**Background**

Rehabilitation clinics and gait labs want a hip-assist exoskeleton: a worn frame with a powered joint at each hip that helps the thighs forward and back, or resists them, while a person walks. Today a therapist does this by hand and tires within minutes. We sell to these clinics from a catalogue. One unit serves many people in a day, so fitting must be quick.

**Goals**

- 7 N m continuous and 17 N m peak at each hip, at up to 360 degrees a second.
- Two hours of use at a mean draw of 25 W.
- Powered range at least 20 degrees back and 90 degrees forward, for walking, stairs and sitting.
- The leg can also move 20 degrees inward and 45 degrees outward, unpowered.
- With the power off, the wearer can still walk.
- It can start in any pose, with no set-up movement.
- Body width adjusts by at least 50 mm in all. The thigh fitting takes girths of 500 to 560 mm.

**Constraints**

- Total mass at most 4 kg.
- At most 600 mm wide at its widest setting, to pass between parallel bars.
- It takes our existing charger: 25.2 V, 2 A, 5.5 x 2.1 mm barrel plug, for a 21.6 V nominal supply. The battery stays under 100 Wh, so that staff can fly with it.
- The wearer can stop both hips with either hand, even if the controller has hung.
- Used indoors, against sweat and splashes, and wiped down between wearers. Whatever touches the trunk comes off for washing.
- 500 units a year, over several years.
- A mid-priced product: cost matters, but after fit and safety.

The designer's answer:

**What the body does to the frame**

1. **Load cases.** The thigh is pushed 180 mm below the hip axis, so 17 N m gives 17 / 0.18 = 94 N. With the hinge 30° inward, at its stop, the middle of the cuff rises to 125 mm below the axis and the push grows to 17 / 0.125 = 136 N. I size the load path for 136 N. The drive's reaction must reach the trunk without twisting the belt.

**A drive that is flat and lets go**

2. **One gear stage of 8:1.** Direct drive loses on width. The chosen 82 mm motor gives 2.2 N m peak from a 10 mm stack, so 17 N m would need about 77 mm. Even without the 10 mm that the gears take, that adds 57 mm a side and takes the 502 mm width to 616 mm. A 50:1 reducer loses on free walking, since rotor inertia is felt with the square of the ratio: 2,500 times against 64.

3. **Torque and speed.** The motor gives 0.9 N m continuous and 2.2 peak. At 97% efficiency the hip gets 0.9 x 8 x 0.97 = 6.98 N m and 2.2 x 8 x 0.97 = 17.1 N m. At 360°/s the rotor turns at 50 rad/s and generates 50 x 0.28 = 14 V, which a nearly empty 18 V pack still exceeds.

4. **Gears inside the rotor.** A 15-tooth sun, three 45-tooth planets and a 105-tooth ring, all module 0.5, fit within 63 mm. They lie in the rotor's hollow, just beyond the stator, whose bore holds the output bearings. Each sun mesh carries 2.2 / 0.00375 / 3 = 196 N, about 200 MPa of tooth bending on 6 mm of width. Sun and planets are therefore case-hardened 16MnCr5. The ring is quenched and tempered 42CrMo4, broached after heat treatment.

5. **Output bearings.** Two sealed 6808 bearings sit 7 mm apart between centres. The inward leg tilts them with 136 N x 139 mm = 18.9 N m, or 2.7 kN each. Static ratings for this size start above 3 kN, so the make must be chosen by its rating.

**Letting the leg swing sideways**

6. **A free hinge below the drive.** Above the drive, it would swing the whole motor outward with the leg and flex its cable at every step. Below, the drive stays on the belt and no wire crosses a moving leg joint. The hinge is a 5 mm hardened pin, 64 mm under the hip axis. It swings 30° inward and 90° outward, but lies below the hip joint and so may turn further than the leg.

7. **The cuff.** The bow is 7075 strip, 2.28 mm thick and 40 mm wide, thin enough to spring open round a large thigh. It tilts 15° each way on a 12 mm post. The push tries to tip it with 136 N x 75 mm = 10.2 N m. Acetal discs 24 mm across, on both faces of the thigh bar, take this as 425 N at their rims.

**Carrying the torque round the back**

8. **Thick side arms.** The frame crosses the back 73 mm above and 117 mm behind the hip axis. With the thigh raised about 60°, the push acts 263 mm from it and twists each arm with 136 N x 263 mm = 36 N m. A 40 x 3 mm strip has a seventh of the torsional stiffness of the 20 x 7.94 mm bar I use. Shear in the bar is 36,000 N mm / 325 mm³ = 111 MPa. At a screw hole that becomes a local tension of up to four times as much, about 440 MPa, against a yield of about 500 MPa for 7075-T6. The twist can return at every step, though, and 7075-T6 stands only about 160 MPa over many millions of cycles. Before release the arms, and the back plate's slotted beam that takes the same twist, must become wider, by a fatigue calculation at the threaded holes, the slots and the arms' 4 mm thick ends; that adds weight. More thickness instead could crack the bend in rolling.

9. **Width setting.** Each arm slides between two lips on the back plate. Two M5 screws in one slot clamp it, with 30 mm of travel a side. The twist pulls on them with about 36 N m / 10 mm = 3.6 kN, 1.8 kN each.

10. **The belt.** The PA6 wings are 2 mm thick, so their fronts spring apart to let the wearer in. Two ladder straps with ratchet buckles close them and follow the width. The liners hang on hook-and-loop coins and peel off for washing. The lumbar pad must come off too, since glued to the frame it could only be wiped. The frame's spine is 14 mm wide, too narrow for the 18 mm coins, so the pad hangs on a 12 x 70 mm hook-and-loop strip sunk in its back. It is of closed-cell foam, which takes up no wash water, and comes off after the liners, which overlap its ends.

**Power, sensing and stopping**

11. **Battery.** Six 18650 cells in series give 21.6 V and 65 Wh, or 2.6 hours at 25 W. A second string would reach 130 Wh, over the flight limit. The pack and main board sit behind the back.

12. **Angle at switch-on.** The motor turns three times over the hip's range, and its encoder can't tell which turn it is in. A ring magnet on the output arm and a Hall sensor in the side plate give the hip's own angle.

13. **Stop.** A latching button is sunk in each hip cover. One pole opens a line that cuts both drives' supply in hardware; the other takes the gate supply off that drive. A broken cable also stops the drives.

**How the pieces are made at 500 a year**

- Moulded: wings (PA6), covers, case and lid (PC-ABS). The run repays moulds, and the shapes carry draft. Side cores form the covers' screw holes. The wings' vents look 35° off straight ahead and are routed.
- Milled or turned: bracket, side plate, motor cap, housing and thigh bar in 6061; output arm and carrier in 7075. Dies wouldn't pay, and the bearing seats need machining anyway.
- Laser-cut: back plate, side arms and cuff bow. The arms and bow are then rolled, so each starts from plate of one thickness.
- Die-cut or pressed: foam and webbing.
- Bought: motor, bearings, battery, buckles, connectors, switches and seals.

**Cables**

- One 5 mm cable a side carries power, CAN, the stop line and a left-or-right strap. It has slack at the back for the widest setting, then follows the side arm into the hip bracket.
- The motor leads stay inside the hip cover.

**Order of assembly and service**

1. Press the output bearings and bond the stator. Fit carrier, ring, planets and cage, then grease and close the gears.
2. Screw on the side plate. Add rotor, motor cap, encoder and driver board, plug in and close the cover.
3. Build the cuff and thigh link, then screw the output arm to the carrier from the wearer's side.
4. Join wing, side arm, bracket and drive with four M4 screws, which the liner hides.
5. Fill the case on the back plate, plug in both side cables and the lid's leads, and close it. Hang the lumbar pad on its strip.
6. Slide in both side arms, clamp them, and calibrate the angle sensors between the stops.

Screws into metal get threadlocker, except the width clamps, which stay dry. Those that pass PC-ABS get a dry nylon patch, since the liquid cracks that plastic.

**Check against the brief**

| Target | Verdict |
|---|---|
| 7 and 17 N m | 6.98 and 17.1 by calculation, so no margin even with the gears at 97%, and the closed cover's heat comes on top. Before release the motor needs a taller stack; then to be tested |
| 360°/s | Not shown: 18 - 14 = 4 V must drive 7.9 A at peak torque, so the winding's resistance must be under 0.5 ohm. The taller stack would raise the 14 V, so it needs fewer turns; to be tested |
| Two hours | Met by calculation, 2.6 h with a fresh pack |
| 20° back, 90° forward | Met: 25° and 110° |
| 20° inward, 45° outward | The hinge gives 30° and 90°; the leg's own angles have to be worked out |
| Walking unpowered | No brake and 8:1; drag to be tested |
| Start in any pose | Met by the output sensor |
| 50 mm of width | Met: 60 mm |
| Thigh 500 to 560 mm | Laid out for 440 to 630; to be tested |
| Quick fitting | Not shown: the width needs a key on four screws; if trials prove this slow, levers must replace them |
| 4 kg | Estimated at 3.0 to 3.4 kg, without the wider arms and back plate and the taller motors; to be weighed |
| 600 mm wide | Met: 502 mm at the widest setting, which leaves 49 mm a side for the taller motors |
| Charger, under 100 Wh | Met: 6 x 4.2 = 25.2 V, a 5.5 x 2.1 mm socket for 3 A, and 65 Wh |
| Stop with either hand | Met in the circuit; to be tested |
| Sweat and splashes | Seals at the rear case and both drives; to be tested |
| Wiped down | Not at the cuff: its webbing takes up sweat and needs a coating, and its pad must be closed-cell foam |
| Washable lining | Met: the liners come off, and the front panel with them, then the lumbar pad |
| Cost | Not costed |

The output arm and its stops lie open on the wearer's side and can crush a finger. Before release a pin on the arm, running in a slot in the side plate too narrow for a finger, must replace the open stops, and the hip bracket must be cut back until the raised arm leaves 25 mm below it. The room for both has to be worked out, and they must be tried on the moving arm. The model has none of the changes needed before release yet: it still shows the narrow side arms and slotted beam, the 10 mm motor stack, the uncoated webbing, the open stops and the uncut hip bracket.

Weak spots still open:
- The sideways hinge sits below the true hip joint, so the cuff shifts on the thigh as the leg swings out. Both the shift and the hinge's turn must be worked out; the cuff may need a slide.
- Only the strap's give takes up thigh twist. Whether that covers a stride has to be reckoned; if not, the cuff needs a swivel.
- Torque is judged from motor current, so gear friction blurs it. The buyer must say how exact it has to be, which may call for a torque sensor.

design.py (build123d, millimetres) builds the pieces and their assembly, and ends with product, the parts list, where each made piece names the folder of its shop programs. Its other words: bodies: what moves as one, the first standing still; joins: how the copies of a body hold; joints: a tree, each at 0 in the pose drawn; stops: copies that meet at the end of a range; couples: gears, screws, belts and cables; cables: drawn only; order: each copy with the way it comes from, and how far; show: about six seconds of the product at work; stands: false if it is held, hung or bolted down; mounted: what a wall, door or bench holds; yearly: how many are made in a year; spec: the ratings, loads, sizes and flows of such a product; drives: what moves each axis; tools: tool points with their payload. Part 1 of 3:

FILE: design.py
"""Two-sided hip-assist exoskeleton: a waist shell, a geared drive at each hip, and a hinged link to each thigh cuff."""

import functools
import math

from build123d import *


LEFT, RIGHT = 1, -1  # the wearer's sides; left is +x
SIDES = (LEFT, RIGHT)
HIP_Z = 235  # hip axis above the floor; heights on the belt count from this axis
FLEXION = {LEFT: -3, RIGHT: 8}
ABDUCTION = {LEFT: 20, RIGHT: 17}
CUFF_DROOP = 5
FLEXION_RANGE, ABDUCTION_RANGE = (-25, 110), (-30, 90)  # the link folds out square for packing, so no hip can lever its stops
TILT = 15  # of the cuff, each way
WIDTH_RANGE = (-10, 20)  # each side
PITCH = {2: 0.4, 2.5: 0.45, 3: 0.5, 4: 0.7, 5: 0.8, 6: 1}
CLEAR = {2: 2.4, 2.5: 2.9, 3: 3.4, 4: 4.5, 5: 5.5, 6: 6.6}
SINK = 2.24  # countersunk head over thread, ISO 10642
LEAD_IN = 0.3
TIGHT, SNUG = 0.03, 0.012  # interference on a pin or bush, and on a bearing's ring (N7, m5)
DRAFT = 1.5


def circle_of(radius, count, first=0):
    return [(radius * math.cos(a), radius * math.sin(a)) for a in (math.radians(first + 360 * k / count) for k in range(count))]


def mirrored(*points):
    return [(s * x, y) for x, y in points for s in (1, -1)]


# Waist shell: height, half width and half depth of its outside
WAIST = [(25, 172, 112), (50, 170.5, 111.5), (75, 168.5, 110.5), (100, 166, 109), (125, 164, 107.5), (150, 163.5, 107), (175, 166.5, 108), (200, 174, 110.5), (225, 186, 114.5)]
FULLNESS = 2.8
WING_WALL, PAD_WALL, LINER_T = 2, 2.6, 6
# Outlines seen from the front: x, height
HEM = [(200, 39, 0)]
WING_FRONT = [(32, 104.5, 20), (113, 102.5, 18), (140, 41, 16), *HEM, (200, 215, 0), (32, 212, 20)]
WING_REAR = [(32, 44.6, 20), *HEM, *WING_FRONT[-2:]]
BEAD_H, FIELD_FRONT = 1, [(36, 108.5, 16), (115.6, 106.4, 22), (162, 0, 0), (200, 0, 0), (200, 211, 0), (36, 208, 16)]  # a bead stands round this field, along the free edges
FIELD_REAR = [(36, 0, 0), *FIELD_FRONT[-3:]]
LINER_FRONT = [(30, 87, 8), (107, 86, 22), (128, 41.4, 10), *HEM, (200, 211, 0), (30, 220, 8)]
LINER_REAR = [(10, 45.3, 12), *HEM, (200, 211, 0), (10, 221, 30), (10, 179, 8), (32, 176, 8), (32, 70, 8), (10, 67, 6)]  # cut back round the lumbar pad
FASTENER, FASTENERS = (18, 2), [(-50, 160), (0, 175), (50, 160)]  # hook-and-loop coins under each liner: bearing from the side, and height
VENT_ANGLE = 35  # the vents look this far from straight ahead
VENT, VENT_COLUMNS, VENT_ROWS = (6, 25), (35, 57, 79), (130, 160, 190)
WINDOW = [(73, 62, 3), (85, 62, 3), (88, 93, 3), (66, 93, 3)]
CREASE, CREASE_W, CREASE_DEPTH = [(-41, 101), (-63, 92)], 1.2, 0.8
SEAT_X, SEAT_FLANK = 173, 36
SEATS = [(SEAT_X, 83, (84, 74), 16, 8), (178, 122, (70, 20), 9, 7)]  # the boss that carries the drive, and its brow: face, height, size, corner, edge
STRAP_Z, STRAP_W, STRAP_T, STRAP_END = (133, 184), 16, 2.4, 151
STRAP_Y = 111  # face of the pads under anchors and buckles
ANCHOR_X, ANCHOR_D, ANCHOR_H = 51, 26, 8.5
BUCKLE_X, BUCKLE_L, BUCKLE_W, BUCKLE_BASE = 67, 44, 31, 4.5
FRONT_SCREWS = {LEFT: (BUCKLE_X - 10, BUCKLE_X + 10), RIGHT: (ANCHOR_X,)}
PAD_BEYOND = 9  # a pad runs on past its last screw
PANEL, PANEL_T, PANEL_R, PANEL_Y, PANEL_Z = (100, 142), 4, 10, 98, 149
LUMBAR, LUMBAR_T, LUMBAR_R, LUMBAR_Z = (42, 146), 6, 10, 134
CUSHION, CUSHION_T, CUSHION_Z = (40, 98), 22, 123  # the lumbar pad's middle stands level with the liners
LUMBAR_TAPE, LUMBAR_TAPE_T, LUMBAR_TAPE_R, LUMBAR_TAPE_Z = (12, 70), 2, 2, 103  # hook and loop on the frame's narrow spine, sunk in the pad's back

# Back frame
FRAME_Y, FRAME_Z = 113, 73
SIDE_ARM_T, SIDE_ARM_W, SIDE_ARM_R, SIDE_ARM_CORNER = 7.94, 20, 64, 4  # thick and low, since the hips' torque twists it
PALM_T, PALM_W, PALM_FROM, PALM_ROOT_R = 4, 34, 46, 2.3  # the arm's end between wing and bracket is milled thin
FLARE = 20  # the arm widens to its palm over the last degrees of the bend
SIDE_ARM_FROM, SIDE_ARM_TO = 41, -32
SIDE_ARM = [(SEAT_X + PALM_T - SIDE_ARM_T - SIDE_ARM_R - SIDE_ARM_FROM, SIDE_ARM_R, 90), (FRAME_Y - SIDE_ARM_R - SIDE_ARM_TO, 0, 0)]
REAR_SCREWS, CLAMPS, TIE_ANGLE = (48, 64), (85, 99), 45
CABLE_BOW = [((112, 164, 112), (1, 0, -0.4)), ((143, 143, 81), (0.15, -1, -0.6))]  # points and headings of each side cable's slack for the widest setting
BACK_STOCK, BACK_T, BACK_Y = 9.53, 8, FRAME_Y + SIDE_ARM_T
GUIDE_W, GUIDE_H, GUIDE_FROM = SIDE_ARM_W + 0.3, BACK_STOCK - BACK_T, 26  # each side arm slides in a channel between two lips
BACK_BEAM_W = 24
BEAM_LOW, BEAM_HIGH = FRAME_Z - BACK_BEAM_W / 2, FRAME_Z + BACK_BEAM_W / 2
BACK_HALF = [(36, BEAM_LOW, 3), (36, 51, 4), (46, 51, 4), (46, BEAM_LOW, 3), (126, BEAM_LOW, 5), (126, BEAM_HIGH, 5), (7, BEAM_HIGH, 6), (7, 131, 5), (46, 131, 4), (46, 141, 4)]
CROSS_T, CROSS_FROM = 4, (8, 120)  # the cross bar under the case's top is milled thin

# Rear case, in its own frame with z pointing backward
CASE_Z, CASE, CASE_R, CASE_H, CASE_WALL, CASE_DRAFT = 108, (134, 124), 10, 41, 1.6, 1
LID_SCREWS = mirrored((57, 52), (57, -52))
GASKET_T, GASKET_GAP, GASKET_W, LID_SKIRT = 2, 1.2, 3.2, 3
LID_RIB_IN, LID_RIB_T, LID_RIB_H, LID_RIB_R, LID_RIB_DRAFT = 4.2, 1.3, 9, 0.5, 0.5  # a rib inside the gasket keeps the lid down on it between the screws
BATTERY, BATTERY_Y, BATTERY_RIB = (112, 68, 19), -12, (10, 1.1)
BATTERY_PAD, BATTERY_PAD_T, BATTERY_PAD_R = (60, 36), 6, 4
MAIN_BOARD, BOARD_T, STANDOFF_H = (92, 88), 1.6, 22
SEAL_WASHER, STANDOFF_STUD = (3.1, 6.4, 1), 6
STANDOFFS = mirrored((41, BATTERY_Y + 40), (41, BATTERY_Y - 40))
MAIN_Z = CASE_WALL + SEAL_WASHER[2] + STANDOFF_H
CABLE_D, BUS_Y, GROMMET_D = 5, 8, 15  # the cable's plug passes the grommet's hole
LEAD_LOOP_Z = 4  # the lid's leads hang in a loop down to here, so that they plug in with the lid lifted
MODE_AT, JACK_AT, LAMP_AT, BUZZER_AT = (-40, 48), (42, 48), (0, 8), (-29, -32)
COLLAR = (14, 16.4, 6)  # keeps a chair's back off the mode button
SOUND_HOLES = [(BUZZER_AT[0] + x, BUZZER_AT[1] + y) for x, y in [(0, 0), *circle_of(4, 6)]]
LID_HOLES = [(MODE_AT, 7.2), (JACK_AT, 8.2), (LAMP_AT, 3), *((at, 2) for at in SOUND_HOLES)]
# Connectors: width, height and depth of the socket, and how far the plug stands out
CONNECTORS = {"Bus": (12.7, 7.4, 9.9, 7.4), "Phase": (12.7, 4.4, 9.9, 7), "Encoder": (8, 2.9, 4.3, 2), "Angle": (6, 2.9, 4.3, 2), "Battery": (10.2, 5.2, 13, 8), "Lead": (5.9, 4.8, 7.6, 3),
              "Inlet": (7.4, 6.1, 11.5, 2)}
PEG_D, PEG_BACK = 3, 4.6  # the peg of a right-angle Micro-Fit socket, behind its mouth
PLUG_X = {"Battery": -17, "Lead": -31, "Inlet": 29}  # along the main board's top edge; no plug fits another's socket
MAIN_TOP = BATTERY_Y + MAIN_BOARD[1] / 2
BATTERY_PINS = [(PLUG_X["Battery"] + s * 2.5, MAIN_TOP - 13.1) for s in SIDES]  # XT30: minus, plus

# Hip drive, in its own frame: z outward along the hip axis from the side plate's inner face, y up
BRACKET_T, BRACKET_W, BRACKET_Y = 9, 66, (FRAME_Z - 33, FRAME_Z + 33)
PLATE_X = SEAT_X + PALM_T + BRACKET_T
MOUNT_X, MOUNT_ROWS = 26, (FRAME_Z - 12, FRAME_Z + 12)
MOUNTS = mirrored(*((MOUNT_X, y) for y in MOUNT_ROWS))
MOUNT_SLEEVE, SLEEVE_FLANGE = (4.2, 6, WING_WALL - 0.1), (9, 0.8)  # its flange squeezes the wing until its end lands on the side arm
# The bracket's tub keys side plate, side arm and wing to it, and gives the bus plug's wires 8 mm to turn in
TUB, TUB_R, TUB_WALL, TUB_Z, TUB_PLAY = (40, 22), 5, 1.5, (-17.5, 1.4), 0.05
BRACKET_WAIST, BRACKET_ENDS, CHANNEL_W, CHANNEL_DEPTH, SEAL_SQUEEZE = 26, 12, 8, 7.5, 0.8
STOP_BAR_W, STOP_BAR_T, STOP_BAR_SCREWS, STOP_BAR_TAP = 10, 5, (FRAME_Z - 27, FRAME_Z + 27), 8.5
COVER_R, COVER_TOP_R, COVER_TOP_Y = 55, 40, 67
COVER_H, COVER_TOP_H, COVER_KNEE, COVER_EDGE, COVER_WALL = 45, 24, 14, 8, 1.5
COVER_SCREW_Z, COVER_LUG, RIB_T = 7, (8, 4.5), 0.9  # a screw at the top and at the bottom
STOP_Y, WELL_D, WELL_Z, BOOT_HOLE = 62, 22, 28.5, 12  # a stop button lies under each hand, sunk in the cover's outer face
PLATE_T, PLATE_WEB, PLATE_PAD_D, PLATE_PLAY = 3, 1.6, 67, 0.35
CORD_D, CORD_Z, CORD_GROOVE = 2, 2.05, (2.7, 1.1)  # the cover's seal; its groove's width and depth squeeze it by 30%
RIM_Z, RAIL_Z, SPIGOT_BORE = 5, 6.2, 88
RAIL_W, POST_D, DRIVER_Z = 8, 6, 9.5
BAY_HALF = [(MOUNT_X - RAIL_W / 2, 53, 5), (MOUNT_X - RAIL_W / 2, 92, 8), (9, 100, 8)]  # the hollow under the driver board
POSTS = mirrored((MOUNT_X, 69))
NOTCH_X, NOTCH_W = -3.5, 14  # the leads leave the motor under the cap's rim
DRIVER_HALF = [(34, 54, 2), (34, 78, 2), (13, 99.6, 2)]
PHASE_MOUTH, ENCODER_MOUTH, ANGLE_MOUTH = (13.5, 65), (0, 3), (0, 39.8)
UPRIGHT_PLUGS = {"Encoder": (-10.5, 58), "Angle": (-19.5, 58)}  # on the driver board
ANGLE_BOARD, ANGLE_Y, ANGLE_Z, ANGLE_T, ANGLE_R, ANGLE_PLAY = (9, 14), 34, 0.9, 0.8, 2, 0.15  # sunk in the side plate, it reads the ring magnet on the output arm
ANGLE_MAGNET = (44.04, 48, 1.5)
POLE_MARKS, POLE_MARK_D = mirrored(*circle_of(26, 1, -45)), 1.6  # on the arm; the ring's north pole lies at the front one, so that no pole passes the sensor between the stops
ANGLE_SENSOR_Y, SENSOR_RELIEF = 29.6, (5, 0.6)
SENSOR_RELIEFS = circle_of(ANGLE_SENSOR_Y, 6, 90)  # the gear housing clears the sensor whichever way round it is screwed on
EXTENSION_STOPS = [circle_of(48.5, 1, a)[0] for a in (-30, -150)]
MAIN_BEARING, PILOT_BEARING, ROTOR_BEARING, NEEDLE = (40, 52, 7), (6, 13, 5), (8, 16, 5), (3, 6.5, 6)  # 6808, 686, 688, HK0306
LIP_Z, LIP_D, FLANGE_D = 1.5, 49, 44
BEARING_TOP = LIP_Z + 2 * MAIN_BEARING[2]
GEAR_Z, GEAR_W, PLANET_W = 17, 6.7, 6
THRUST_WASHER, PLANET_HOLES, PLANET_HOLE_D = (3.1, 10, 0.3), circle_of(6.9, 8), 3.4
GEAR_TOP = GEAR_Z + GEAR_W
SUN_TOP = GEAR_TOP + 0.5  # the bell seats here, clear of the planets
MODULE, SUN_TEETH, PLANET_TEETH, RING_TEETH, SHIFT, BACKLASH = 0.5, 15, 45, 105, 0.3, 0.03
RATIO = 1 + RING_TEETH / SUN_TEETH
ORBIT = MODULE * (SUN_TEETH + PLANET_TEETH) / 2
PLANETS, CAGE_POSTS, ARM_SCREWS = circle_of(ORBIT, 3, 90), circle_of(17, 3, 30), circle_of(ORBIT, 6)
HUB_D, HUB_CIRCLE, RING_SCREW_HOLE, RING_DOWEL_HOLE = 63, 28.75, 2.2, 2.02  # the dowels are set in retaining compound
HUB_SCREWS, RING_SCREWS, RING_DOWELS = circle_of(HUB_CIRCLE, 6), circle_of(HUB_CIRCLE, 6, 30), circle_of(HUB_CIRCLE, 2, 15)
HUB_TAP, RING_TAP, RING_DOWEL_DEPTH, ARM_TAP, CAGE_TAP = 6, 5, 4, 8, 8
CAGE_T, CAGE_POST_D, CAGE_BORE, PILOT_D = 3, 8, 12.4, 20
GEAR_LID = (FLANGE_D + 0.6, HUB_D, 1.21)  # with the cage and the bell's hub it shuts in the gears and their 2 g of EP lithium grease, NLGI 2
STATOR_Z, STATOR_H, STATOR_D, SLOTS = 7, 10, 82, 36
YOKE_D, YOKE_BORE, YOKE_TOP, POLES = 89, 86.5, 20, 42
BELL_BORE, WEB_Z, WEB_T, BELL_HUB_D = 84, 27.5, 1.5, 12
BELL_HOLES, BELL_HOLE_D = circle_of(27, 6), 20
SHAFT_D, SHAFT_TOP, MAGNET = 6, 31, (6, 2.5)
CAP_BORE, CAP_D, CAP_FLANGE_D, CAP_FLANGE_T, CAP_Z, CAP_T = 90.5, 93, 103, 2, 30.5, 1.5
CAP_SCREWS, CAP_SCREW_HOLE, CAP_BOSS_D, CAP_SPOKE_W, CAP_LUG_W = circle_of(49, 6), 2.7, 29, 11, 7
CAP_WINDOWS, CAP_WINDOW_R, CAP_WINDOW_Z = (30, 150, 210, 270, 330), 6, 11  # none at the top, where the leads pass
ROTOR_TOP = CAP_Z + ROTOR_BEARING[2]
MAGNET_PROUD = 0.5  # of the rotor bearing, whose steel draws off the encoder's field
MAGNET_Z = ROTOR_TOP + MAGNET_PROUD - MAGNET[1]
PRELOAD = (12.4, 15.8, 0.6)  # wave spring on the rotor bearing's outer ring, as fitted; 1.5 high when free
PRELOAD_TOP = ROTOR_TOP + PRELOAD[2]
ENCODER_Z, ENCODER_D, ENCODER_T, ENCODER_SCREWS, ENCODER_PAD_D, ENCODER_PAD_H = PRELOAD_TOP + 2, 30, 1, circle_of(11.5, 3, 30), 5, 1
PILOT_BEARING_Z = GEAR_Z - 0.5 - PILOT_BEARING[2]
MAIN_JOURNAL, MAIN_SEAT = MAIN_BEARING[0] + SNUG, MAIN_BEARING[1] - SNUG
# Each rotor bearing has one ring tight and one sliding, so that the rotor drops in and the wave spring loads both
PILOT_JOURNAL, PILOT_SEAT = PILOT_BEARING[0] - 0.006, PILOT_BEARING[1] - SNUG
ROTOR_JOURNAL, ROTOR_SEAT = ROTOR_BEARING[0] + 0.008, ROTOR_BEARING[1] + 0.01
PLANET_BORE = NEEDLE[1] - SNUG
PLANET_PIN_L, PLANET_PIN_HOLE = 18, NEEDLE[0] - 0.015  # the m6 pins are pressed into the carrier up to a step
CAGE_PIN_HOLE, CAGE_PIN_DEPTH = NEEDLE[0] + 0.03, 2.4  # the cage slips on, and its steps keep the pins in
PLANET_PIN_Z = GEAR_TOP + CAGE_PIN_DEPTH - 0.3 - PLANET_PIN_L
ARM_DOWEL, ARM_DOWEL_DEPTH, ARM_DOWEL_HOLE = PLANETS[:1], 5, 3.1

# Turned outlines, as radius and z from the wearer's side outward
c = LEAD_IN
HOUSING_OUT = [(33, PLATE_T), (33, STATOR_Z), (HUB_D / 2 - 0.02, STATOR_Z), (HUB_D / 2 - 0.02, GEAR_Z - c), (HUB_D / 2 - 0.02 - c, GEAR_Z)]
HOUSING_IN = [(MAIN_SEAT / 2 + c, PLATE_T), (MAIN_SEAT / 2, PLATE_T + c), (MAIN_SEAT / 2, BEARING_TOP), (LIP_D / 2, BEARING_TOP), (LIP_D / 2, GEAR_Z)]
CARRIER_Z = LIP_Z + 0.03  # the arm's flange backs up the pressed inner rings
CARRIER_OUT = [(MAIN_JOURNAL / 2 - c, CARRIER_Z), (MAIN_JOURNAL / 2, CARRIER_Z + c), (MAIN_JOURNAL / 2, BEARING_TOP), (FLANGE_D / 2, BEARING_TOP), (FLANGE_D / 2, GEAR_Z)]
CARRIER_IN = [(PILOT_D / 2 + c, CARRIER_Z), (PILOT_D / 2, CARRIER_Z + c), (PILOT_D / 2, 9.5), (5.25, 9.5), (5.25, PILOT_BEARING_Z), (PILOT_SEAT / 2, PILOT_BEARING_Z),
              (PILOT_SEAT / 2, GEAR_Z - c), (PILOT_SEAT / 2 + c, GEAR_Z)]
SUN_TIP, PLANET_TIP = MODULE * (SUN_TEETH / 2 + 1 + SHIFT), MODULE * (PLANET_TEETH / 2 + 1 - SHIFT)
SUN_PRESS = 0.02  # on the radius of the knurled end
SUN_OUT = [(PILOT_JOURNAL / 2 - c, PILOT_BEARING_Z), (PILOT_JOURNAL / 2, PILOT_BEARING_Z + c), (PILOT_JOURNAL / 2, GEAR_Z - 0.5), (3.25, GEAR_Z - 0.5), (3.25, GEAR_Z), (SUN_TIP, GEAR_Z), (SUN_TIP, SUN_TOP),
           (SHAFT_D / 2 + SUN_PRESS, SUN_TOP), (SHAFT_D / 2 + SUN_PRESS, SHAFT_TOP - c), (SHAFT_D / 2 + SUN_PRESS - c, SHAFT_TOP)]
BELL_Z, BELL_R = STATOR_Z + STATOR_H + 0.5, YOKE_BORE / 2 - 0.03
BELL_OUT = [(BELL_R - c, BELL_Z), (BELL_R, BELL_Z + c), (BELL_R, YOKE_TOP), (YOKE_D / 2, YOKE_TOP), (YOKE_D / 2, YOKE_TOP + 1), (BELL_R, YOKE_TOP + 1), (BELL_R, WEB_Z + WEB_T), (5, WEB_Z + WEB_T),
            (5, CAP_Z), (ROTOR_JOURNAL / 2, CAP_Z), (ROTOR_JOURNAL / 2, ROTOR_TOP - 0.15), (ROTOR_JOURNAL / 2 - 0.15, ROTOR_TOP)]
BELL_IN = [(BELL_BORE / 2, BELL_Z), (BELL_BORE / 2, SUN_TOP), (SHAFT_D / 2 + c, SUN_TOP), (SHAFT_D / 2, SUN_TOP + c), (SHAFT_D / 2, SHAFT_TOP + 0.5), (2.5, SHAFT_TOP + 0.5),
           (2.5, MAGNET_Z), (MAGNET[0] / 2 + 0.03, MAGNET_Z), (MAGNET[0] / 2 + 0.03, ROTOR_TOP - c), (MAGNET[0] / 2 + 0.03 + c, ROTOR_TOP)]
CAP_OUT = [(CAP_FLANGE_D / 2, RIM_Z), (CAP_FLANGE_D / 2, RIM_Z + CAP_FLANGE_T), (CAP_D / 2, RIM_Z + CAP_FLANGE_T), (CAP_D / 2, CAP_Z + CAP_T - 1), (CAP_D / 2 - 1, CAP_Z + CAP_T),
           (CAP_BOSS_D / 2, CAP_Z + CAP_T), (CAP_BOSS_D / 2, ENCODER_Z)]
CAP_IN = [(CAP_BORE / 2 + c, RIM_Z), (CAP_BORE / 2, RIM_Z + c), (CAP_BORE / 2, CAP_Z), (ROTOR_SEAT / 2 + c, CAP_Z), (ROTOR_SEAT / 2, CAP_Z + c), (ROTOR_SEAT / 2, PRELOAD_TOP),
          (6.75, PRELOAD_TOP), (6.75, ENCODER_Z)]

# Output arm and thigh link
ARM_T, ARM_TOP, ARM_R, ARM_W, ARM_L = 9, -0.5, 23, 40, 64
HINGE_Z, LUG_R, FORK_W, FORK_ROOT, RELIEF_D = ARM_TOP - ARM_T / 2, 4, 26.3, 5.8, 3.4
ARM_POCKET, ARM_WALL, ARM_POCKET_END, PILOT_H = 5.5, 3, 47, 2
PIN_D, PIN_HEAD, CLIP = 5, (8, 1.5), (4, 9, 0.7)  # DIN 6799
PIN_R, GROOVE_Z, GROOVE_W = PIN_D / 2 - 0.015, ARM_W + 0.25, 0.8
PIN_OUT = [(PIN_HEAD[0] / 2 - c, -PIN_HEAD[1]), (PIN_HEAD[0] / 2, c - PIN_HEAD[1]), (PIN_HEAD[0] / 2, 0), (PIN_R, 0), (PIN_R, GROOVE_Z), (CLIP[0] / 2, GROOVE_Z),
           (CLIP[0] / 2, GROOVE_Z + GROOVE_W), (PIN_R, GROOVE_Z + GROOVE_W), (PIN_R, GROOVE_Z + 2.2), (PIN_R - c, GROOVE_Z + 2.5)]
BUSH = (5.03, 7, 5, 10, 1)  # bore, housing, length, flange, flange thickness; wrapped, and oversize until pressed in
LINK_L, LINK_T, BAR_W, BAR_T, BAR_BEYOND = 116, 11, 24, 4.5, 18.5
BAR_IN, BAR_OUT = -LINK_T / 2, BAR_T - LINK_T / 2
EDGE_SCREW, EDGE_TAP = (-13, -1.5), 7
BOSS_Y, BOSS_HOLE = -78, (5, 2.4, 2.4)  # counterbore, its depth, clearance
SHROUD_HALF = [(14.2, -7.5, 0), (14.2, -70, 90), (25, -LINK_L, 40), (25, -LINK_L - 21, 14)]
SHROUD_WALL, SHROUD_EDGE = 2, 4
# The bow is screwed hard to the pivot post, so that it and the post's flange take the cuff's tilting moment on the bar's two faces
TILT_PINS, TILT_PIN_D, TILT_SLOT_W = [(0, 14.5), (0, -14.5)], 4, 4.4
PIVOT_BUSH, DISC, WAVE_WASHER, PIVOT_WASHER = (12, 14, 4), (12.2, 24, 0.6), (13, 24, 0.45), (18, 3.4)
PIVOT_R, PIVOT_SPIGOT, PIVOT_FLANGE_T, SPANNER_HOLES, SPANNER_HOLE_D = PIVOT_BUSH[0] / 2 - 0.03, (7.97, 1.8), 2.5, mirrored((9, 0)), 2.5
BOW_Z, PIVOT_FLANGE_Z = BAR_IN - DISC[2], BAR_OUT + DISC[2] + WAVE_WASHER[2]  # the wave washer is 0.15 short of flat
PIVOT_TOP = PIVOT_FLANGE_Z + PIVOT_FLANGE_T
PIVOT_OUT = [(PIVOT_SPIGOT[0] / 2 - c, BOW_Z - PIVOT_SPIGOT[1]), (PIVOT_SPIGOT[0] / 2, BOW_Z - PIVOT_SPIGOT[1] + c), (PIVOT_SPIGOT[0] / 2, BOW_Z), (PIVOT_R - c, BOW_Z), (PIVOT_R, BOW_Z + c),
             (PIVOT_R, PIVOT_FLANGE_Z), (DISC[1] / 2, PIVOT_FLANGE_Z), (DISC[1] / 2, PIVOT_TOP - c), (DISC[1] / 2 - c, PIVOT_TOP)]

# Cuff: flats and bends (flat, inner radius, angle) from the buckle round the back of the thigh
BOW_T, BOW_W, BOW_CORNER, BOW_HOLE = 2.28, 40, 12, 8  # thin enough to spring open round a large thigh
BOW = [(26, 36, 48), (26, 59, 75), (4, 77, 34), (28, 0, 0)]
STRAP_RIVETS, BUCKLE_RIVETS, RIVET_HOLE = [(7, 9), (7, -9)], [(7, 0), (18, 0)], 3.2
GUARD_FROM, GUARD_RIM, GUARD_T = 14, 2, 1.5  # the rubber tip on the bow's last flat
WEB_W, WEBBING_T, LOOP_R = 30, 2, 2.2
STRAP_HEEL = (4, BOW[2][1] + BOW_T, 12)  # 28 mm of webbing lie behind the rivets
STRAP_LAP, STRAP_BENDS, STRAP_TAIL = BOW[-1][0] + GUARD_RIM, ((16, 94), (30, 82)), 16  # the doubled tail lets the loop out from 440 to 630
STRAP_PLATE, STRAP_PLATE_T, SLIDE_AT, LOOP_AT = (14, WEB_W), 1.21, 45, 92
CUFF_PAD_T, CUFF_PAD_W, CUFF_PAD_HOLE, SOFT_CORNER = 4, 36, PIVOT_WASHER[0] + 1, 4
CUFF_PAD = [(5, BOW[0][1] - CUFF_PAD_T, 30), (BOW[1][0], BOW[1][1] - CUFF_PAD_T, 35), (5, 0, 0)]
# Side-release buckle, along the bow's first flat
KEEPER, KEEPER_FLOOR, KEEPER_FROM, CLASP_W, CLASP_BAR = (24, 18, 9), 2, 1.5, 38, -11
MOUTH_TO, MOUTH_W, KEEPER_CORE = 15, 26, 10
PRONG_Y, PRONG_T, BARB, BARB_HOOK = 10.8, 1.8, 1.4, 0.2  # a prong's outer face; about 7 N on each frees the barbs


# Sketches and tools that several pieces use

def outline(corners, plane=Plane.XY):
    """A polygon whose corners (x, y, radius) are rounded."""
    clockwise = sum((q[0] - p[0]) * (q[1] + p[1]) for p, q in zip(corners, [*corners[1:], corners[0]])) > 0
    with BuildSketch(plane) as sketch:
        Polygon(*[p[:2] for p in corners[::-1 if clockwise else 1]], align=None)
        for x, y, radius in (p for p in corners if len(p) > 2 and p[2]):
            fillet(sketch.vertices().sort_by_distance((x, y, 0))[0], radius)
    return sketch.sketch.face()


def symmetric(half):
    return [*half, *[(-x, *rest) for x, *rest in half[::-1]]]


def lathe_section(outside, inside=None):
    return outline([*outside, *(inside[::-1] if inside else [(0, outside[-1][1]), (0, outside[0][1])])], Plane.XZ)


def tube_section(bore, outside, length, z=0):
    return lathe_section([(outside / 2, z), (outside / 2, z + length)], [(bore / 2, z), (bore / 2, z + length)])


def level(z, down=False):
    return Plane((0, 0, z), (1, 0, 0), (0, 0, -1 if down else 1))


def hole(*steps):
    """A cutter from its mouth down: diameter and depth at each step."""
    points = [(0, 0, 0), *((d / 2, 0, -depth) for d, depth in steps)]
    return Solid.revolve(Face(Wire.make_polygon(points + [(0, 0, -steps[-1][1])] * bool(steps[-1][0]))), 360, Axis.Z)


def plain(d, depth):
    return hole((d, 0), (d, depth))


def sunk(m, depth):
    return hole((SINK * m, 0), (CLEAR[m], (SINK * m - CLEAR[m]) / 2), (CLEAR[m], depth))


def drill_depth(m, thread):
    return thread + 3 * PITCH[m]


def tapped(m, thread, through=0):
    """A thread that ends in its core hole, which goes through or ends in the drill's point."""
    core, end = m - PITCH[m], through or drill_depth(m, thread)
    return hole((m, 0), (m, thread), (core, thread), (core, end), *[(0, end + 0.18 * core)] * (not through))


def reamed(d, depth):
    core, end = round(d - 0.2, 1), depth + 0.6
    return hole((d, 0), (d, depth), (core, depth), (core, end), (0, end + 0.18 * core))


def cut(cutter, points, z, from_below=False):
    with Locations(*[Location((x, y, z), (180 * from_below, 0, 0)) for x, y in points]):
        add(cutter, mode=Mode.SUBTRACT)


def cut_at(cutter, *places):
    with Locations(*places):
        add(cutter, mode=Mode.SUBTRACT)


def facing(point, way):
    """The place of a screw or hole at point whose head looks along way."""
    return Plane(point, z_dir=way).location


def teardrop(big, small, apart):
    lean = math.asin((big - small) / apart)
    across, up = math.cos(lean), math.sin(lean)
    low, high = (big * across, big * up), (small * across, apart + small * up)
    with BuildSketch() as sketch:
        with BuildLine():
            ThreePointArc((-low[0], low[1]), (0, -big), low)
            Line(low, high)
            ThreePointArc(high, (0, apart + small), (-high[0], high[1]))
            Line((-high[0], high[1]), (-low[0], low[1]))
        make_face()
    return sketch.face()


def tub(wider):
    """Length, width and corner radius of the hip bracket's tub, or of what lies this far outside it."""
    return TUB[0] + 2 * wider, TUB[1] + 2 * wider, TUB_R + wider


def round_bend(radius, angle, thickness):
    """From the start of a bend to its end, on the strip's underside; a positive angle folds up."""
    centre = radius + thickness if angle > 0 else -radius
    return Pos(0, 0, centre) * Rot(0, -angle, 0) * Pos(0, 0, -centre)


def stations(runs, thickness, base=0):
    """Where each flat of a bent strip starts. The origin is the strip's start, or the middle of flat number base."""
    places = [Location()]
    for flat, radius, angle in runs[:-1]:
        places.append(places[-1] * Pos(flat, 0, 0) * round_bend(radius, angle, thickness))
    origin = (places[base] * Pos(runs[base][0] / 2, 0, 0)).inverse() if base else Location()
    return [origin * place for place in places]


def strip(runs, thickness, width, corner, base=0):
    """A bent strip with round corners."""
    places = stations(runs, thickness, base)
    with BuildPart() as part:
        with BuildSketch(Plane.XZ):
            with BuildLine():
                spot = lambda place, z: tuple((place * Pos(0, 0, z)).position)[::2]
                for place, (flat, radius, angle) in zip(places, runs):
                    end = place * Pos(flat, 0, 0)
                    for z in (0, thickness):
                        Line(spot(place, z), spot(end, z))
                        if angle:
                            ThreePointArc(spot(end, z), *(spot(end * round_bend(radius, angle * share, thickness), z) for share in (0.5, 1)))
                for place in (places[0], end):
                    Line(spot(place, 0), spot(place, thickness))
            make_face()
        extrude(amount=width / 2, both=True)
        tips = [(place * Pos(0, y, thickness / 2)).position for place in (places[0], end) for y in (width / 2, -width / 2)]
        fillet([part.edges().sort_by_distance(tip)[0] for tip in tips], corner)
    return part.part


def flank(teeth, shift, root, tip, thinner):
    """Radius and half angle along a 20 degree involute tooth, from root to tip."""
    pressure = math.radians(20)
    base = MODULE * teeth / 2 * math.cos(pressure)
    involute = lambda a: math.tan(a) - a
    half = (math.pi / 2 + 2 * shift * math.tan(pressure) - thinner / MODULE) / teeth + involute(pressure)
    start = max(root, base)
    radii = [root] * (root < base) + [start + (tip - start) * share for share in (0, 0.45, 1)]
    return [(r, half - involute(math.acos(base / max(r, base)))) for r in radii]


def gear_teeth(teeth, shift, root, tip, thinner, first=0):
    """Each tooth as its rising and its falling flank."""
    side = flank(teeth, shift, root, tip, thinner)
    at = lambda r, a: (r * math.cos(a), r * math.sin(a))
    middles = [math.radians(first) + math.tau * k / teeth for k in range(teeth)]
    return [([at(r, m - a) for r, a in side], [at(r, m + a) for r, a in side[::-1]]) for m in middles]


def gear_outline(teeth, z):
    edges = []
    for (rise, fall), (following, _) in zip(teeth, teeth[1:] + teeth[:1]):
        if len(rise) > 3:
            edges += [Edge.make_line(*rise[:2]), Edge.make_line(*fall[-2:])]
        edges += [Edge.make_three_point_arc(*rise[-3:]), Edge.make_line(rise[-1], fall[0]), Edge.make_three_point_arc(*fall[:3]), Edge.make_line(fall[-1], following[0])]
    return Pos(0, 0, z) * Face(Wire(edges))


RING_BORE = MODULE * (RING_TEETH - 2 - 2 * SHIFT)
RING_GAPS = gear_teeth(RING_TEETH, -SHIFT, RING_BORE / 2, RING_BORE / 2 + 2.25 * MODULE, -BACKLASH, 90)


# The belt

@functools.cache
def waist(inset):
    """The left half of the room that lies inset inside the shell's outer face."""
    sections = []
    for z, a, b in WAIST:
        points = []
        for degrees in range(-90, 91, 10):
            cos, sin = abs(math.cos(math.radians(degrees))), math.sin(math.radians(degrees))
            reach = (cos ** FULLNESS + abs(sin) ** FULLNESS) ** (-1 / FULLNESS)
            normal = Vector(cos ** (FULLNESS - 1) / a, math.copysign(abs(sin) ** (FULLNESS - 1), sin) / b).normalized()
            points.append(Vector(a * reach * cos, b * reach * sin, z) - normal * inset)
        step = (points[1] - points[0]).length
        curve = Edge.make_spline(points, [Vector(step, 0), Vector(-step, 0)], parameters=list(range(len(points))), scale=False)
        sections.append(Wire([curve, Edge.make_line(points[-1], points[0])]))
    return Solid.make_loft(sections)


def trim(front, rear):
    with BuildPart() as part:
        extrude(outline(front, Plane.XZ), 130)
        extrude(outline(rear, Plane.XZ), -130)
    return part.part


def seat_boss(inset, face, z, size, corner, edge):
    with BuildPart() as part:
        smaller = 2 * inset * math.tan(math.radians(45 - SEAT_FLANK / 2))
        for depth in (0, 26):
            grown = 2 * depth * math.tan(math.radians(SEAT_FLANK)) - smaller
            with BuildSketch(Plane.YZ.offset(face - inset - depth)), Locations((0, z)):
                RectangleRounded(size[0] + grown, size[1] + grown, corner + grown / 2)
        loft()
        fillet(part.faces().sort_by(Axis.X)[-1].edges(), edge - inset)
    return part.part


def pad(way, face, z, width, end, inset):
    """A flat seat pressed out of the wing's front (way -1) or rear (1); its sides and its hollow have draft."""
    with BuildPart() as part:
        for x in (20, end - inset):
            half = width / 2 - 0.7 * inset + (end - x) / 60
            top = pad_floor(face, x) if inset else face
            add(outline([(way * top, z - half), (way * top, z + half), (way * (top - 16), z + half + 6), (way * (top - 16), z - half - 6)], Plane.YZ.offset(x)))
        loft(ruled=True)
    return part.part


def pad_floor(face, x):
    return face - PAD_WALL - (x - 20) / 100


def wing_body(side, inset):
    """The wing's outside (inset 0) or the room within it."""
    seats = [pad(-1, STRAP_Y, z, STRAP_W - 1, FRONT_SCREWS[side][-1] + PAD_BEYOND, inset) for z in STRAP_Z]
    beads = [] if inset else (waist(-BEAD_H) - trim(FIELD_FRONT, FIELD_REAR)).solids()
    return waist(inset).fuse(*(seat_boss(inset, *seat) for seat in SEATS), pad(1, FRAME_Y, FRAME_Z, 26, REAR_SCREWS[-1] + PAD_BEYOND + 1, inset), *seats, *beads)


VENT_PLANE = Plane((0, 0, 0), x_dir=circle_of(1, 1, VENT_ANGLE)[0], z_dir=circle_of(1, 1, VENT_ANGLE - 90)[0])


def vents():
    """The slots and the window, seen along the vents."""
    with BuildSketch(VENT_PLANE.offset(110)) as sketch:
        with Locations(*[(across, z) for across in VENT_COLUMNS for z in VENT_ROWS]):
            RectangleRounded(*VENT, 2)
        add(outline(WINDOW))
    return sketch.sketch


def crease():
    (y0, z0), (y1, z1) = CREASE
    with BuildPart() as part:
        with BuildSketch(Plane.YZ.offset(140)):
            SlotCenterPoint(((y0 + y1) / 2, (z0 + z1) / 2), (y1, z1), CREASE_W)
        extrude(amount=40)
    return part.part - Pos(-CREASE_DEPTH, 0, 0) * waist(0).fuse(seat_boss(0, *SEATS[0]))


def wing_holes(side):
    """Screw holes in the front, the rear and the side, each drawn from outside, and the window for the bracket's tub."""
    front = [facing((x, -STRAP_Y - 1, z), (0, -1, 0)) for x in FRONT_SCREWS[side] for z in STRAP_Z]
    rear = [facing((x, FRAME_Y + 1, FRAME_Z), (0, 1, 0)) for x in REAR_SCREWS]
    seat = [facing((SEAT_X + 1, y, z), (1, 0, 0)) for y, z in MOUNTS]
    front, rear, seat = ([place * plain(d, 6) for place in group] for group, d in ((front, CLEAR[4]), (rear, CLEAR[4]), (seat, MOUNT_SLEEVE[1] - 0.08)))
    *size, corner = tub(0.2)
    return front, rear, [*seat, Plane.YZ.offset(SEAT_X - 5) * Pos(0, FRAME_Z) * slab(size, 6, corner)]


def wing(side):
    outside, room, edge, openings, seam = wing_body(side, 0), wing_body(side, WING_WALL), trim(WING_FRONT, WING_REAR), vents(), crease()
    with BuildPart() as part:
        add(outside)
        add(edge, mode=Mode.INTERSECT)
        add(room, mode=Mode.SUBTRACT)
        add([seam, *sum(wing_holes(side), [])], mode=Mode.SUBTRACT)
        extrude(openings, 60, mode=Mode.SUBTRACT)
        if side == RIGHT:
            mirror(about=Plane.YZ, mode=Mode.REPLACE)
    return part.part


def make_left_wing():
    return wing(LEFT)


def make_right_wing():
    return wing(RIGHT)


def fastener_places(side=LEFT):
    """On the wing's inner face, looking inward."""
    rays = [Axis((0, 0, z), (*circle_of(1, 1, bearing)[0], 0)) for bearing, z in FASTENERS]
    hits = [max(waist(WING_WALL).find_intersection_points(ray), key=lambda hit: hit[0].X) for ray in rays]
    return [facing((side * spot.X, spot.Y, spot.Z), (-side * normal.X, -normal.Y, -normal.Z)) for spot, normal in hits]


def fastener_seats():
    return [place * Pos(0, 0, FASTENER[1]) * plain(FASTENER[0] + 1, FASTENER[1] + 1) for place in fastener_places()]


def liner(side):
    """Open-cell foam, pressed between a black mesh and a blue wicking fabric that are welded round its edge; all three are drawn as one."""
    edge, seats = trim(LINER_FRONT, LINER_REAR), fastener_seats()
    with BuildPart() as part:
        add(waist(WING_WALL))
        add(edge, mode=Mode.INTERSECT)
        add([waist(WING_WALL + LINER_T), *seats], mode=Mode.SUBTRACT)
        if side == RIGHT:
            mirror(about=Plane.YZ, mode=Mode.REPLACE)
    return part.part


def make_left_liner():
    return liner(LEFT)


def make_right_liner():
    return liner(RIGHT)


def slab(size, thickness, corner):
    with BuildPart() as part:
        with BuildSketch():
            RectangleRounded(*size, corner)
        extrude(amount=thickness)
    return part.part


def make_front_panel():
    return slab(PANEL, PANEL_T, PANEL_R)


def make_lumbar_pad():
    """Closed-cell foam, which can be washed. Its thin ends lie behind the liners; z looks at the wearer."""
    with BuildPart() as part:
        with BuildSketch():
            RectangleRounded(*LUMBAR, LUMBAR_R)
        extrude(amount=LUMBAR_T, taper=DRAFT)
        with BuildSketch(), Locations((0, CUSHION_Z - LUMBAR_Z)):
            RectangleRounded(*CUSHION, LUMBAR_R)
        extrude(amount=CUSHION_T, taper=DRAFT)
        fillet(part.faces().sort_by(Axis.Z)[-1].edges(), 4)
        with BuildSketch(), Locations((0, LUMBAR_TAPE_Z - LUMBAR_Z)):
            RectangleRounded(LUMBAR_TAPE[0] + 1, LUMBAR_TAPE[1] + 1, LUMBAR_TAPE_R + 0.5)
        extrude(amount=LUMBAR_TAPE_T, mode=Mode.SUBTRACT)
    return part.part


def make_ladder_strap():
    """Toothed strap with its round anchor; z looks away from the belt. The teeth's upright faces look toward the anchor, so the pawl holds the belt's pull."""
    length, top = ANCHOR_X + STRAP_END, BUCKLE_BASE + 0.1 + STRAP_T
    with BuildPart() as part:
        with BuildSketch():
            Circle(ANCHOR_D / 2)
        extrude(amount=ANCHOR_H)
        fillet(part.edges().sort_by(Axis.Z)[-1], 2.5)
        with BuildSketch(level(top - STRAP_T)), Locations((length / 2, 0)):
            RectangleRounded(length, STRAP_W, 6)
        extrude(amount=STRAP_T)
        with BuildSketch(Plane.XZ), Locations(*[(x, top) for x in range(50, length - 12, 4)]):
            Polygon((0, 0), (3.4, -0.9), (3.4, 0), align=None)
        extrude(amount=STRAP_W / 2 - 2, both=True, mode=Mode.SUBTRACT)
        cut(plain(4, 5.5), [(0, 0)], 0, from_below=True)
        cut(hole((10, 0), (9, 0.6)), [(0, 0)], ANCHOR_H)
    return part.part


def make_ratchet_buckle():
    """Base, cheeks, pawl and lever as one body."""
    half = BUCKLE_L / 2
    with BuildPart() as part:
        extrude(outline([(-half, -12, 3), (2, -BUCKLE_W / 2, 20), (half, -12, 8), (half, 12, 8), (2, BUCKLE_W / 2, 20), (-half, 12, 3)]), 13)
        extrude(outline([(-half, 0), (half, 0), (half, 9), (6, 13, 14), (-12, 11.5, 6), (-half, 9)], Plane.XZ), BUCKLE_W, both=True, mode=Mode.INTERSECT)
        with Locations((0, 0, BUCKLE_BASE + (STRAP_T + 0.2) / 2)):
            Box(BUCKLE_L, STRAP_W + 0.4, STRAP_T + 0.2, mode=Mode.SUBTRACT)
        with Locations((-10, 0, 12)):
            Box(1.5, STRAP_W + 2, 8, mode=Mode.SUBTRACT)
        with Locations((6, STRAP_W / 2 + 1, 13), (6, -STRAP_W / 2 - 1, 13)):
            Box(32, 0.8, 12, mode=Mode.SUBTRACT)
        cut(plain(4, BUCKLE_BASE), [(x - BUCKLE_X, 0) for x in FRONT_SCREWS[LEFT]], BUCKLE_BASE)
    return part.part


# The back frame and its case

BACK_SLOTS = mirrored(((sum(CLAMPS) + sum(WIDTH_RANGE)) / 2, FRAME_Z))
BACK_SLOT_L = CLAMPS[1] - CLAMPS[0] + WIDTH_RANGE[1] - WIDTH_RANGE[0] + 5
BACK_TAPS = [(x, y + CASE_Z) for x, y in STANDOFFS]


def make_back_plate():
    """A beam with the side arms' guides on its front, and a spine that carries the case."""
    profile, reach = outline(symmetric(BACK_HALF)), max(x for x, *_ in BACK_HALF)
    with BuildPart() as part:
        extrude(profile, BACK_T)
        with BuildSketch():
            with Locations(*mirrored(((GUIDE_FROM + reach - 6) / 2, FRAME_Z))):
                Rectangle(reach - 6 - GUIDE_FROM, BACK_BEAM_W)
            with Locations((0, FRAME_Z)):
                Rectangle(2 * reach, GUIDE_W, mode=Mode.SUBTRACT)
        extrude(amount=-GUIDE_H)
        with BuildSketch(), Locations(*mirrored((CROSS_FROM[0] + 25, CROSS_FROM[1] + 15))):
            Rectangle(50, 30)
        extrude(amount=BACK_T - CROSS_T, mode=Mode.SUBTRACT)
        with BuildSketch(), Locations(*BACK_SLOTS):
            SlotOverall(BACK_SLOT_L, CLEAR[5])
        extrude(amount=BACK_T, mode=Mode.SUBTRACT)
        cut(plain(3, BACK_T), BACK_TAPS, BACK_T)
    return part.part


def on_bend(angle):
    """A place on the outer face of the side arm's bend."""
    return Pos(SIDE_ARM[0][0], 0, 0) * round_bend(SIDE_ARM_R, angle, SIDE_ARM_T) * Rot(180, 0, 0)


PALM = stations(SIDE_ARM, SIDE_ARM_T)[1] * Pos(FRAME_Y - SIDE_ARM_R, 0, 0)  # on the arm's outer face above the hip axis, x forward


def side_arm_holes():
    """Places on the arm's outer face, looking outward: clamp screws, wing screws and drive screws."""
    out = Rot(180, 0, 0)
    return (*([Pos(x - SIDE_ARM_FROM, 0, 0) * out for x in row] for row in (CLAMPS, REAR_SCREWS)), [PALM * Pos(y, z - FRAME_Z, 0) * out for y, z in MOUNTS])


def make_side_arm():
    blank = strip(SIDE_ARM, SIDE_ARM_T, PALM_W, SIDE_ARM_CORNER)
    step = [(-PALM_FROM, 2 * SIDE_ARM_T), (-PALM_FROM, PALM_T, PALM_ROOT_R), (PALM_FROM, PALM_T), (PALM_FROM, 2 * SIDE_ARM_T)]
    with BuildPart() as part:
        add(blank)
        for s in SIDES:
            for share in (0, 1 / 3, 2 / 3, 1):
                with BuildSketch(on_bend(90 - FLARE + FLARE * share) * Rot(0, 90, 0)), Locations((0, s * (SIDE_ARM_W + (PALM_W - SIDE_ARM_W) * share + PALM_W) / 2)):
                    Rectangle(3 * SIDE_ARM_T, PALM_W)
            loft(mode=Mode.SUBTRACT)
            with Locations(on_bend(90 - FLARE) * Pos(0, s * (SIDE_ARM_W + PALM_W) / 2)):
                Box(300, PALM_W, 300, align=(Align.MAX, Align.CENTER, Align.CENTER), mode=Mode.SUBTRACT)
        fillet(part.edges().filter_by(Axis.Z).group_by(Axis.X)[0], SIDE_ARM_CORNER)
        extrude(PALM * outline(step, Plane.XZ), PALM_W, both=True, mode=Mode.SUBTRACT)
        with BuildSketch(PALM):
            RectangleRounded(*tub(TUB_PLAY))
        extrude(amount=PALM_T, mode=Mode.SUBTRACT)
        for places, d in zip(side_arm_holes(), (5, 4, CLEAR[4])):
            cut_at(plain(d, SIDE_ARM_T), *places)
    return part.part


def case_size(z, inset=0):
    """Length, width and corner radius at height z; the case opens toward its lid."""
    grown = z * math.tan(math.radians(CASE_DRAFT)) - inset
    return CASE[0] + 2 * grown, CASE[1] + 2 * grown, CASE_R + grown


def case_body(inset):
    with BuildPart() as part:
        with BuildSketch(level(inset)):
            RectangleRounded(*case_size(inset, inset))
        extrude(amount=CASE_H - inset, taper=-CASE_DRAFT)
        fillet(part.faces().sort_by(Axis.Z)[0].edges(), 3 - inset)
    return part.part


def case_inside():
    """Bosses for the lid's inserts, and ribs that stand edge on to the battery."""
    with BuildPart() as part:
        with Locations(*[(x, y, CASE_WALL) for x, y in LID_SCREWS]):
            Cone(4.9, 4, CASE_H + GASKET_GAP - CASE_WALL, align=(Align.CENTER, Align.CENTER, Align.MIN))
        with BuildSketch(level(CASE_WALL)):
            with Locations(*mirrored(*((28, BATTERY_Y + s * (BATTERY[1] / 2 + BATTERY_RIB[0] / 2 + 0.2)) for s in SIDES))):
                Rectangle(*BATTERY_RIB, rotation=90)
            with Locations(*mirrored(*((BATTERY[0] / 2 + BATTERY_RIB[0] / 2 + 0.2, BATTERY_Y + y) for y in (-22, 0, 22)))):
                Rectangle(*BATTERY_RIB)
        extrude(amount=BATTERY[2] / 2 + 0.5, taper=0.6)
        cut(hole((4, 0), (4, 6)), LID_SCREWS, CASE_H + GASKET_GAP)
    return part.part


def case_cores():
    """What the mould leaves open from outside: the hollows under the bosses and the holes for the standoffs."""
    hollow = hole((6.2, 0), (4.4, CASE_H - 7))
    return [*(Pos(x, y, 0) * Rot(180, 0, 0) * hollow for x, y in LID_SCREWS), *(Pos(x, y, CASE_WALL) * plain(CLEAR[3], CASE_WALL) for x, y in STANDOFFS)]


BUS_Z = MAIN_Z + BOARD_T + CONNECTORS["Bus"][1] / 2
GROMMETS = [facing((s * case_size(BUS_Z)[0] / 2, BUS_Y, BUS_Z), (s, 0, 0)) for s in SIDES]


def make_rear_case():
    outside, room, inside = case_body(0), case_body(CASE_WALL), case_inside()
    with BuildPart() as part:
        add(outside)
        add(room, mode=Mode.SUBTRACT)
        add(inside)
        add(case_cores(), mode=Mode.SUBTRACT)
        cut_at(Pos(0, 0, 1) * plain(GROMMET_D, CASE_WALL + 2), *GROMMETS)
    return part.part


LID_Z = CASE_H + GASKET_GAP


def lid_body(inset):
    """In the lid's own frame: z = 0 is its inner face."""
    with BuildPart() as part:
        with BuildSketch(level(-LID_SKIRT)):
            RectangleRounded(*case_size(CASE_H, inset - CASE_WALL - 0.5))
        extrude(amount=LID_SKIRT + CASE_WALL - inset, taper=DRAFT)
        fillet(part.faces().sort_by(Axis.Z)[-1].edges(), 2.3 - inset)
    return part.part


def lid_holes():
    return [Pos(*at, CASE_WALL) * plain(d, CASE_WALL) for at, d in [*LID_HOLES, *((at, CLEAR[3]) for at in LID_SCREWS)]]


def lid_collar():
    bore, outside, height = COLLAR
    lean = height * math.tan(math.radians(DRAFT))
    return Pos(*MODE_AT, CASE_WALL) * turned([(outside / 2, 0), (outside / 2 - lean, height)], [(bore / 2 - lean, 0), (bore / 2, height)])


def lid_rib():
    """The rib, and the flat of the lid that it stands on."""
    with BuildPart() as part:
        with BuildSketch():
            RectangleRounded(*case_size(CASE_H, LID_RIB_IN))
        extrude(amount=-LID_RIB_H, taper=LID_RIB_DRAFT)
        with BuildSketch():
            RectangleRounded(*case_size(CASE_H, LID_RIB_IN + LID_RIB_T))
        extrude(amount=-LID_RIB_H, taper=-LID_RIB_DRAFT, mode=Mode.SUBTRACT)
        with BuildSketch():
            RectangleRounded(*case_size(CASE_H, GASKET_W))
        extrude(amount=CASE_WALL)
        fillet(part.edges().filter_by(lambda edge: edge.is_interior), LID_RIB_R)
    return part.part


def make_case_lid():
    outside, room, collar, rib = lid_body(0), lid_body(CASE_WALL), lid_collar(), lid_rib()
    with BuildPart() as part:
        add([outside, collar])
        add(room, mode=Mode.SUBTRACT)
        add(rib)
        add(lid_holes(), mode=Mode.SUBTRACT)
    return part.part


def make_lid_gasket():
    with BuildPart() as part:
        with BuildSketch():
            RectangleRounded(*case_size(CASE_H))
            RectangleRounded(*case_size(CASE_H, GASKET_W), mode=Mode.SUBTRACT)
        extrude(amount=GASKET_T)
    return part.part


def make_battery_pad():
    return slab(BATTERY_PAD, BATTERY_PAD_T, BATTERY_PAD_R)

def make_battery():
    """Six 18650 cells side by side in a sleeve, with the protection board across their ends."""
    with BuildPart() as part:
        with BuildSketch(Plane.XZ), Locations((0, BATTERY[2] / 2)):
            with GridLocations((BATTERY[0] - BATTERY[2]) / 5, 1, 6, 1):
                Circle(BATTERY[2] / 2)
            Rectangle(BATTERY[0] - BATTERY[2], BATTERY[2] - 3)
        extrude(amount=BATTERY[1] / 2, both=True)
    return part.part


def make_main_board():
    with BuildPart() as part:
        with BuildSketch(), Locations((0, BATTERY_Y)):
            RectangleRounded(*MAIN_BOARD, 3)
        extrude(amount=BOARD_T)
        cut(plain(3.2, BOARD_T), STANDOFFS, BOARD_T)
        cut(plain(PEG_D, BOARD_T), mirrored((MAIN_BOARD[0] / 2 - PEG_BACK, BUS_Y)), BOARD_T)
        cut(plain(2.7, BOARD_T), BATTERY_PINS, BOARD_T)
    return part.part


# The hip drive

STOP_BAR_HOLES = [facing((-BRACKET_W / 2, y, -STOP_BAR_W / 2), (-1, 0, 0)) for y in STOP_BAR_SCREWS]
TUB_FLOOR = TUB_Z[0] + TUB_WALL


def make_hip_bracket():
    """A tub between two blocks: the rear one lets the cable in, and the front one is a rail for the stop bar."""
    end, block, rail = BRACKET_W / 2, BRACKET_W / 2 - BRACKET_ENDS, BRACKET_Y[1] - FRAME_Z
    upper = [(end, PALM_W / 2, 2), (block, PALM_W / 2, 2), (block - 5, BRACKET_WAIST / 2, 5), (-block, BRACKET_WAIST / 2, 5), (-block, rail, 2), (-end, rail, 0)]
    with BuildPart() as part:
        with BuildSketch(level(TUB_Z[0])), Locations((0, FRAME_Z)):
            RectangleRounded(*tub(0))
        extrude(amount=TUB_Z[1] - TUB_Z[0])
        chamfer([edge for k in (0, -1) for edge in part.edges().group_by(Axis.Z)[k]], LEAD_IN)
        extrude(outline([(x, FRAME_Z + s * y, r) for s in (1, -1) for x, y, r in upper[::s]]), -BRACKET_T)
        with BuildSketch(level(TUB_FLOOR)), Locations((0, FRAME_Z)):
            RectangleRounded(*tub(-TUB_WALL))
        extrude(amount=TUB_Z[1] - TUB_FLOOR, mode=Mode.SUBTRACT)
        with BuildSketch(level(-CHANNEL_DEPTH)), Locations((end / 2, FRAME_Z)):
            Rectangle(end, CHANNEL_W)
        extrude(amount=CHANNEL_DEPTH + TUB_Z[1], mode=Mode.SUBTRACT)
        cut(plain(CLEAR[4], BRACKET_T), MOUNTS, 0)
        cut_at(tapped(4, STOP_BAR_TAP, BRACKET_ENDS), *STOP_BAR_HOLES)
    return part.part


def make_stop_bar():
    """Its lower end stops the arm in flexion."""
    low, high = BRACKET_Y
    with BuildPart() as part:
        with BuildSketch(), Locations((0, (low + high) / 2)):
            Rectangle(STOP_BAR_W, high - low)
        extrude(amount=STOP_BAR_T)
        cut(plain(CLEAR[4], STOP_BAR_T), [(0, y) for y in STOP_BAR_SCREWS], STOP_BAR_T)
    return part.part


PLATE_R, PLATE_TOP = COVER_R - COVER_WALL - PLATE_PLAY, COVER_TOP_Y + COVER_TOP_R - COVER_WALL - PLATE_PLAY
SPIGOT_D, POST_TAP = CAP_BORE - 0.04, 6


def plate_outline(inset=0):
    return teardrop(PLATE_R - inset, PLATE_TOP - COVER_TOP_Y - inset, COVER_TOP_Y)


def cover_screws(inset):
    """Their places at the top and the bottom, this far inside the cover's rim."""
    return [facing((0, y - way * inset, COVER_SCREW_Z), (0, way, 0)) for y, way in ((COVER_TOP_Y + COVER_TOP_R, 1), (-COVER_R, -1))]


def make_side_plate():
    inner, outer, (low, high) = MOUNT_X - RAIL_W / 2, MOUNT_X + RAIL_W / 2, MOUNT_ROWS
    rail = [(PLATE_R, BRACKET_Y[0]), (PLATE_R, low), (outer + RAIL_W, low + RAIL_W), (outer, high + RAIL_W / 2, 3), (inner, high + RAIL_W / 2, 3), (inner, BRACKET_Y[0])]
    with BuildPart() as part:
        extrude(plate_outline(), RIM_Z)
        revolve(tube_section(SPIGOT_BORE, SPIGOT_D, RAIL_Z - RIM_Z, RIM_Z), Axis.Z)
        with BuildSketch(level(RIM_Z)):
            add(outline(rail))
            mirror(about=Plane.YZ)
            add(plate_outline(0.5), mode=Mode.INTERSECT)
            Circle(CAP_FLANGE_D / 2 + 0.5, mode=Mode.SUBTRACT)
        extrude(amount=RAIL_Z - RIM_Z)
        with BuildSketch(level(RIM_Z)):
            with Locations((0, PLATE_TOP), (0, -PLATE_R)):
                RectangleRounded(COVER_LUG[0], 2 * COVER_LUG[1], 1)
            add(plate_outline(), mode=Mode.INTERSECT)
            with Locations(*POSTS):
                Circle(POST_D / 2)
        extrude(amount=DRIVER_Z - RIM_Z)
        with BuildSketch(level(PLATE_WEB)):
            Circle(SPIGOT_BORE / 2)
            add(outline(symmetric(BAY_HALF)))
            with Locations((NOTCH_X, SPIGOT_D / 2)):
                Rectangle(NOTCH_W, 20)
        extrude(amount=RAIL_Z, mode=Mode.SUBTRACT)
        with BuildSketch(level(PLATE_WEB)):
            Circle(PLATE_PAD_D / 2)
        extrude(amount=PLATE_T - PLATE_WEB)
        with BuildSketch(level(ANGLE_Z)), Locations((0, ANGLE_Y)):
            RectangleRounded(*(size + 2 * ANGLE_PLAY for size in ANGLE_BOARD), ANGLE_R + ANGLE_PLAY)
        extrude(amount=PLATE_T, mode=Mode.SUBTRACT)
        with BuildSketch(), Locations((0, FRAME_Z)):
            RectangleRounded(*tub(TUB_PLAY))
        extrude(amount=PLATE_WEB, mode=Mode.SUBTRACT)
        with BuildSketch(level(CORD_Z)):
            add(plate_outline(-1))
            add(plate_outline(CORD_GROOVE[1]), mode=Mode.SUBTRACT)
        extrude(amount=CORD_GROOVE[0] / 2, both=True, mode=Mode.SUBTRACT)
        cut(hole((MAIN_BEARING[1], 0), (MAIN_BEARING[1], PLATE_T - LIP_Z), (LIP_D, PLATE_T - LIP_Z), (LIP_D, PLATE_T)), [(0, 0)], PLATE_T)
        cut(sunk(3, PLATE_T), HUB_SCREWS, 0, from_below=True)
        cut_at(plain(2, COVER_LUG[1]), *cover_screws(COVER_WALL + PLATE_PLAY))
        cut(plain(2.5, RIM_Z), CAP_SCREWS, RIM_Z)
        cut(plain(4, RIM_Z), EXTENSION_STOPS, RIM_Z)
        cut(plain(4, RAIL_Z), MOUNTS, RAIL_Z)
        cut(tapped(2.5, POST_TAP), POSTS, DRIVER_Z)
    return part.part


def make_angle_board():
    return slab(ANGLE_BOARD, ANGLE_T, ANGLE_R)


def make_gear_housing():
    with BuildPart() as part:
        revolve(lathe_section(HOUSING_OUT, HOUSING_IN), Axis.Z)
        cut(tapped(3, HUB_TAP), HUB_SCREWS, PLATE_T, from_below=True)
        cut(plain(*SENSOR_RELIEF), SENSOR_RELIEFS, PLATE_T, from_below=True)
        cut(tapped(2, RING_TAP), RING_SCREWS, GEAR_Z)
        cut(reamed(RING_DOWEL_HOLE, RING_DOWEL_DEPTH), RING_DOWELS, GEAR_Z)
    return part.part
